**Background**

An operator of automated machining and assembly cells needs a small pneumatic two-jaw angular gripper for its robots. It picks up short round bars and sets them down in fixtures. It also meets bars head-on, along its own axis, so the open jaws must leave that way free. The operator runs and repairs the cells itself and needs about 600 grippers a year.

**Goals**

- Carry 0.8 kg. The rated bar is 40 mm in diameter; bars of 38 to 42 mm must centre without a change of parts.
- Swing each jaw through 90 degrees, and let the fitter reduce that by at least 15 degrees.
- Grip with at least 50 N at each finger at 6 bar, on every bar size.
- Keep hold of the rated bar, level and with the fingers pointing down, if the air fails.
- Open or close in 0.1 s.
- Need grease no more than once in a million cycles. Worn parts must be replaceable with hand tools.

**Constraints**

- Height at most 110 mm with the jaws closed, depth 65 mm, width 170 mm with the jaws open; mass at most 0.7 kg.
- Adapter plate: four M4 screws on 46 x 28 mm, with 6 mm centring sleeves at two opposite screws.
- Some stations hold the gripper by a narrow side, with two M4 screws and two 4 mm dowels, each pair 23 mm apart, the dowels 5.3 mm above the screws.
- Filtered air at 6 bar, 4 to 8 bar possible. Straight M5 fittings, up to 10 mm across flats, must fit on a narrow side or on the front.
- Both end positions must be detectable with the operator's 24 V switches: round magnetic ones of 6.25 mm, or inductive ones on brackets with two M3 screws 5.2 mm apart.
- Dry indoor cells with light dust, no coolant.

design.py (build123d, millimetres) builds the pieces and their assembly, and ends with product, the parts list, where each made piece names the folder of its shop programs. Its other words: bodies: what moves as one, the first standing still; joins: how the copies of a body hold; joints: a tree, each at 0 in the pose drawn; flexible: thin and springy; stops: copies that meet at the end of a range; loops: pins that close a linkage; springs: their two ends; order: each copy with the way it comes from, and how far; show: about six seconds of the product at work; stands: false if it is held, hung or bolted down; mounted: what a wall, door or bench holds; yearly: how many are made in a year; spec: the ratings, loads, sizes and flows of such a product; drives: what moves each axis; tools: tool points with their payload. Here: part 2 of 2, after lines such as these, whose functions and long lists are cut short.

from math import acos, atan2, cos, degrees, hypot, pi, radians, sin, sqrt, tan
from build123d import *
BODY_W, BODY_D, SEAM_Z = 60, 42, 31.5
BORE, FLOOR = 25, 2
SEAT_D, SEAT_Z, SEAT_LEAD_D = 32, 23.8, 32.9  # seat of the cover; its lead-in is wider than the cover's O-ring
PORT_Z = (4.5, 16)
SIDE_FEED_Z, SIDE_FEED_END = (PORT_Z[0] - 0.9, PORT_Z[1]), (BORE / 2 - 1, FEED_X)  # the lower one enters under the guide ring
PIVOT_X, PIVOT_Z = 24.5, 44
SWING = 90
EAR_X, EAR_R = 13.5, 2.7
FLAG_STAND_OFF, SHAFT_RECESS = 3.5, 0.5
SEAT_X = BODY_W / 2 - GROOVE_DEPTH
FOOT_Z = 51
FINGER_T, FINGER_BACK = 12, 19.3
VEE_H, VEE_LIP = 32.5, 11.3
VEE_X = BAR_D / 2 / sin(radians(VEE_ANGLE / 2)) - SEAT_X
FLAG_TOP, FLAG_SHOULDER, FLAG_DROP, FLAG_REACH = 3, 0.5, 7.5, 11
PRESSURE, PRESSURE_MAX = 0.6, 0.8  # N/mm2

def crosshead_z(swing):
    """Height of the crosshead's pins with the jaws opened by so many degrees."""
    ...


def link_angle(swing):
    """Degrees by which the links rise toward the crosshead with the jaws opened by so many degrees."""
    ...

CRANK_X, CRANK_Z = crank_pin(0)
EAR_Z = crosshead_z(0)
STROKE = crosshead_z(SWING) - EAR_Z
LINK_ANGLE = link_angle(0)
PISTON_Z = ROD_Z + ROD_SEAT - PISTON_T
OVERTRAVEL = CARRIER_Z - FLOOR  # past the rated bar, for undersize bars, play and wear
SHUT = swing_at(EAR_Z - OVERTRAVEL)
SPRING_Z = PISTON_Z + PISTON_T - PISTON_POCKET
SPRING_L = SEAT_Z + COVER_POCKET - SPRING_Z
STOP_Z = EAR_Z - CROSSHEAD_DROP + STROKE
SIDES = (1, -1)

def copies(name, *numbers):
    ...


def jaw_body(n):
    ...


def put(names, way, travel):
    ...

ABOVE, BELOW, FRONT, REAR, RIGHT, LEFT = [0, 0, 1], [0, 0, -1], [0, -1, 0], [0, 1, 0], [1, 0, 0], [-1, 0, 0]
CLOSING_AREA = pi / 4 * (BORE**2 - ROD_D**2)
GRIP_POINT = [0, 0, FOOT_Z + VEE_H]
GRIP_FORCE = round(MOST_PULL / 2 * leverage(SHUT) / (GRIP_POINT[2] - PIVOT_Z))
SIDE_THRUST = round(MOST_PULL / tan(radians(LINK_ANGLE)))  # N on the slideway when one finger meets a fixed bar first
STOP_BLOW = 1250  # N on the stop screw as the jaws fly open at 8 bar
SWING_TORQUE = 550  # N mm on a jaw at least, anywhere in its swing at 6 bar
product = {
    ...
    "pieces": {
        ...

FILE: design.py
        "Rod seal": {"bought": "pneumatic rod seal 8 x 11 x 2, nitrile u-cup, 12 bar", "material": "rubber NBR", "finish": "black rubber", "grams": 0.1},
        "Guide ring": {"bought": "piston guide strip 2.5 x 1.55, carbon-filled PTFE, cut for a bore of 25", "material": "PTFE", "finish": "dark grey plastic", "grams": 0.56, "flexible": True},
        "Piston seal": {"bought": "ORING 22x1.5", "material": "rubber NBR"},
        "Cover seal": {"bought": "ORING 29x1.5", "material": "rubber NBR"},
        "Rod end seal": {"bought": "ORING 8x1", "material": "rubber NBR"},
    },
    "bodies": {
        "housing": ["Cylinder block-1"],
        "piston": ["Piston-1", "Piston seal-1", "Guide ring-1", "Magnet carrier-1", "Magnet-1", "Piston screw-1", "Rod end seal-1",
                   "Crosshead-1", *copies("Link pin", 1, 2)],
        "right link": ["Link-1"],
        "left link": ["Link-2"],
        "right jaw": jaw_body(1),
        "left jaw": jaw_body(2),
    },
    "joins": [
        ["Rod bush-1", "Cylinder cover-1", "press"],
        *[[f"Pivot bush-{n}", f"Cheek-{(n + 1) // 2}", "press"] for n in (1, 2, 3, 4)],
        *[[f"Dowel-{n}", "Cylinder block-1", "press"] for n in (1, 2, 3, 4)],
        *[[f"Link pin-{n}", "Crosshead-1", "press"] for n in (1, 2)],
        *[[f"Link pin-{n + 2}", f"Jaw-{n}", "press"] for n in (1, 2)],
        *[[f"Pivot shaft-{n}", f"Jaw-{n}", "press"] for n in (1, 2)],
    ],
    # Link eyes and slideways are packed with high-pressure grease, renewed every 1.5 million cycles; bore, rod and seals take seal grease
    "joints": [
        {"name": "piston", "type": "slide", "on": "housing", "moves": "piston", "at": [0, 0, PISTON_Z], "axis": ABOVE, "range": [-OVERTRAVEL, STROKE]},
        *[{"name": f"{side} jaw", "type": "hinge", "on": "housing", "moves": f"{side} jaw", "at": [s * PIVOT_X, 0, PIVOT_Z], "axis": [0, s, 0], "range": [SHUT, SWING]}
          for side, s in zip(("right", "left"), SIDES)],
        *[{"name": f"{side} link", "type": "hinge", "on": "piston", "moves": f"{side} link", "at": [s * EAR_X, 0, EAR_Z], "axis": [0, s, 0],
           "range": [link_angle(SHUT) - LINK_ANGLE, link_angle(SWING) - LINK_ANGLE]} for side, s in zip(("right", "left"), SIDES)],
    ],
    "loops": [{"between": [f"{side} link", f"{side} jaw"], "at": [s * CRANK_X, 0, CRANK_Z], "axis": REAR} for side, s in zip(("right", "left"), SIDES)],
    # The stop screw is a setting, locked by its nut; it is listed as fixed at the widest opening
    # With that screw backed out, the crosshead lands on the bridge before a finger reaches the block
    "stops": [{"joint": "piston", "at": STROKE, "between": ["Crosshead-1", "Stop screw-1"]},
              {"joint": "piston", "at": -OVERTRAVEL, "between": ["Magnet carrier-1", "Cylinder block-1"]}],
    "springs": [{"copy": "Closing spring-1", "from": ["piston", [0, 0, SPRING_Z]], "to": ["housing", [0, 0, SPRING_Z + SPRING_L]]}],
    # Supply: air at 6 bar (4 to 8) from a 5/2 valve, with exhaust throttles set for 0.1 s a stroke or slower; the lower M5 port opens, the upper one closes.
    # If the air is dumped, the closing spring keeps the rated bar in the notches.
    # There are no electrics on the gripper: the user's 24 V switches go into the slots (nose down for gripped, nose up for open) or onto the bracket threads.
    "drives": [{"joint": "piston", "by": ["Cylinder block-1", "Piston-1"], "rated": round(PRESSURE * CLOSING_AREA), "peak": round(PRESSURE_MAX * CLOSING_AREA), "speed": 130}],
    "tools": [{"on": "Finger-1", "at": GRIP_POINT, "payload_kg": 0.8}],
    "order": [
        {"put": ["Cylinder block-1"]},
        put(copies("Dowel", 1, 2), FRONT, 30),
        put(copies("Dowel", 3, 4), REAR, 30),
        # The drive is built on the crosshead, which is held while the piston's screw is tightened, and goes in as one
        {"group": "drive", "steps": [
            {"put": ["Crosshead-1"]},
            put(["Link-1"], RIGHT, 15),
            put(["Link-2"], LEFT, 15),
            put(copies("Link pin", 1, 2), FRONT, 25),
            put(["Jaw-1"], ABOVE, 20),
            put(["Jaw-2"], ABOVE, 20),
            put(copies("Link pin", 3, 4), FRONT, 25),
            put(copies("Pivot shaft", 1, 2), FRONT, 40),
            {"group": "cover", "steps": [
                {"put": ["Cylinder cover-1"]},
                put(["Cover seal-1"], BELOW, 12),
                put(["Rod seal-1"], ABOVE, 15),
                put(["Rod bush-1"], ABOVE, 12),
                put(["Circlip-1"], ABOVE, 12)]},
            put(["@cover"], BELOW, 30),
            put(["Closing spring-1"], BELOW, 30),
            {"group": "piston", "steps": [
                {"put": ["Piston-1"]},
                put(["Piston seal-1"], ABOVE, 10),
                put(["Guide ring-1"], BELOW, 10),
                put(["Rod end seal-1"], ABOVE, 10),
                put(["Magnet-1"], BELOW, 10),
                put(["Magnet carrier-1"], BELOW, 10)]},
            put(["@piston"], BELOW, 15),
            put(["Piston screw-1"], BELOW, 20)]},
        put(["@drive"], ABOVE, 45),
        put(copies("Shim", 1, 2), FRONT, 25),
        put(copies("Shim", 3, 4), REAR, 25),
        {"group": "front cheek", "steps": [{"put": ["Cheek-1"]}, put(copies("Pivot bush", 1, 2), REAR, 12)]},
        put(["@front cheek"], FRONT, 25),
        put(copies("Cheek screw", 1, 2), FRONT, 25),
        {"group": "rear cheek", "steps": [{"put": ["Cheek-2"]}, put(copies("Pivot bush", 3, 4), FRONT, 12)]},
        put(["@rear cheek"], REAR, 25),
        put(copies("Cheek screw", 3, 4), REAR, 25),
        put(["Bridge-1"], ABOVE, 15),
        put(copies("Bridge screw", 1, 2), ABOVE, 20),
        put(["Stop screw-1"], ABOVE, 15),
        put(["Lock washer-1"], ABOVE, 12),
        put(["Locknut-1"], ABOVE, 12),
        put(copies("Port plug", 1, 2), FRONT, 10),
        put(copies("Flag hub", 1, 2), FRONT, 10),
        put(copies("Switch flag", 1, 2), FRONT, 10),
        put(copies("Flag washer", 1, 2), FRONT, 15),
        put(copies("Flag screw", 1, 2), FRONT, 20),
        put(["Finger-1"], RIGHT, 25),
        put(copies("Finger screw", 1, 2), RIGHT, 35),
        put(["Finger-2"], LEFT, 25),
        put(copies("Finger screw", 3, 4), LEFT, 35),
    ],
    "show": [{"move": {"piston": STROKE}, "seconds": 1.5}, {"move": {"piston": 0}, "seconds": 1.5},
             {"move": {"piston": crosshead_z(30) - EAR_Z}, "seconds": 0.7}, {"move": {"piston": 0}, "seconds": 0.7},
             {"move": {"piston": STROKE}, "seconds": 0.8}, {"move": {"piston": 0}, "seconds": 0.8}],
    "stands": False,
    "mounted": ["Cylinder block-1"],
    "spec": {
        "grams": 540,
        "size": [2 * (SEAT_X + FINGER_BACK), BODY_D + FLAG_STAND_OFF + FLAG_REACH, None],
        "mates": [["Cylinder block-1", "M5"], ["Cylinder block-1", "M4"]],
        "work": [{"drive": "piston", "by": "fluid", "out": "right jaw", "travel": SWING - SHUT, "newtons": SWING_TORQUE, "rated": round(PRESSURE * CLOSING_AREA)}],
        "loads": [{"in": "Cylinder block-1", "bar": 10 * PRESSURE_MAX},
                  {"on": "Stop screw-1", "newtons": STOP_BLOW, "way": ABOVE, "at": [0, 0, STOP_Z]},
                  {"on": "Crosshead-1", "newtons": SIDE_THRUST, "way": LEFT, "at": [EAR_X, 0, EAR_Z]},
                  *[{"on": f"Finger-{n}", "newtons": GRIP_FORCE, "way": [s, 0, 0], "at": [s * (SEAT_X + VEE_X), 0, FOOT_Z + VEE_H]} for n, s in zip((1, 2), SIDES)]],
        "flows": [{"of": "air", "bar": 10 * PRESSURE, "in": [BODY_W / 2 - 1, 0, PORT_Z[0]], "out": [BORE / 2 - 0.7, 0, SIDE_FEED_Z[0] - 0.6], "bore": 1.2},
                  {"of": "air", "bar": 10 * PRESSURE, "in": [BODY_W / 2 - 1, 0, PORT_Z[1]], "out": [BORE / 2 - 3, 0, SEAT_Z - 0.3], "bore": 1.2}],
    },
}
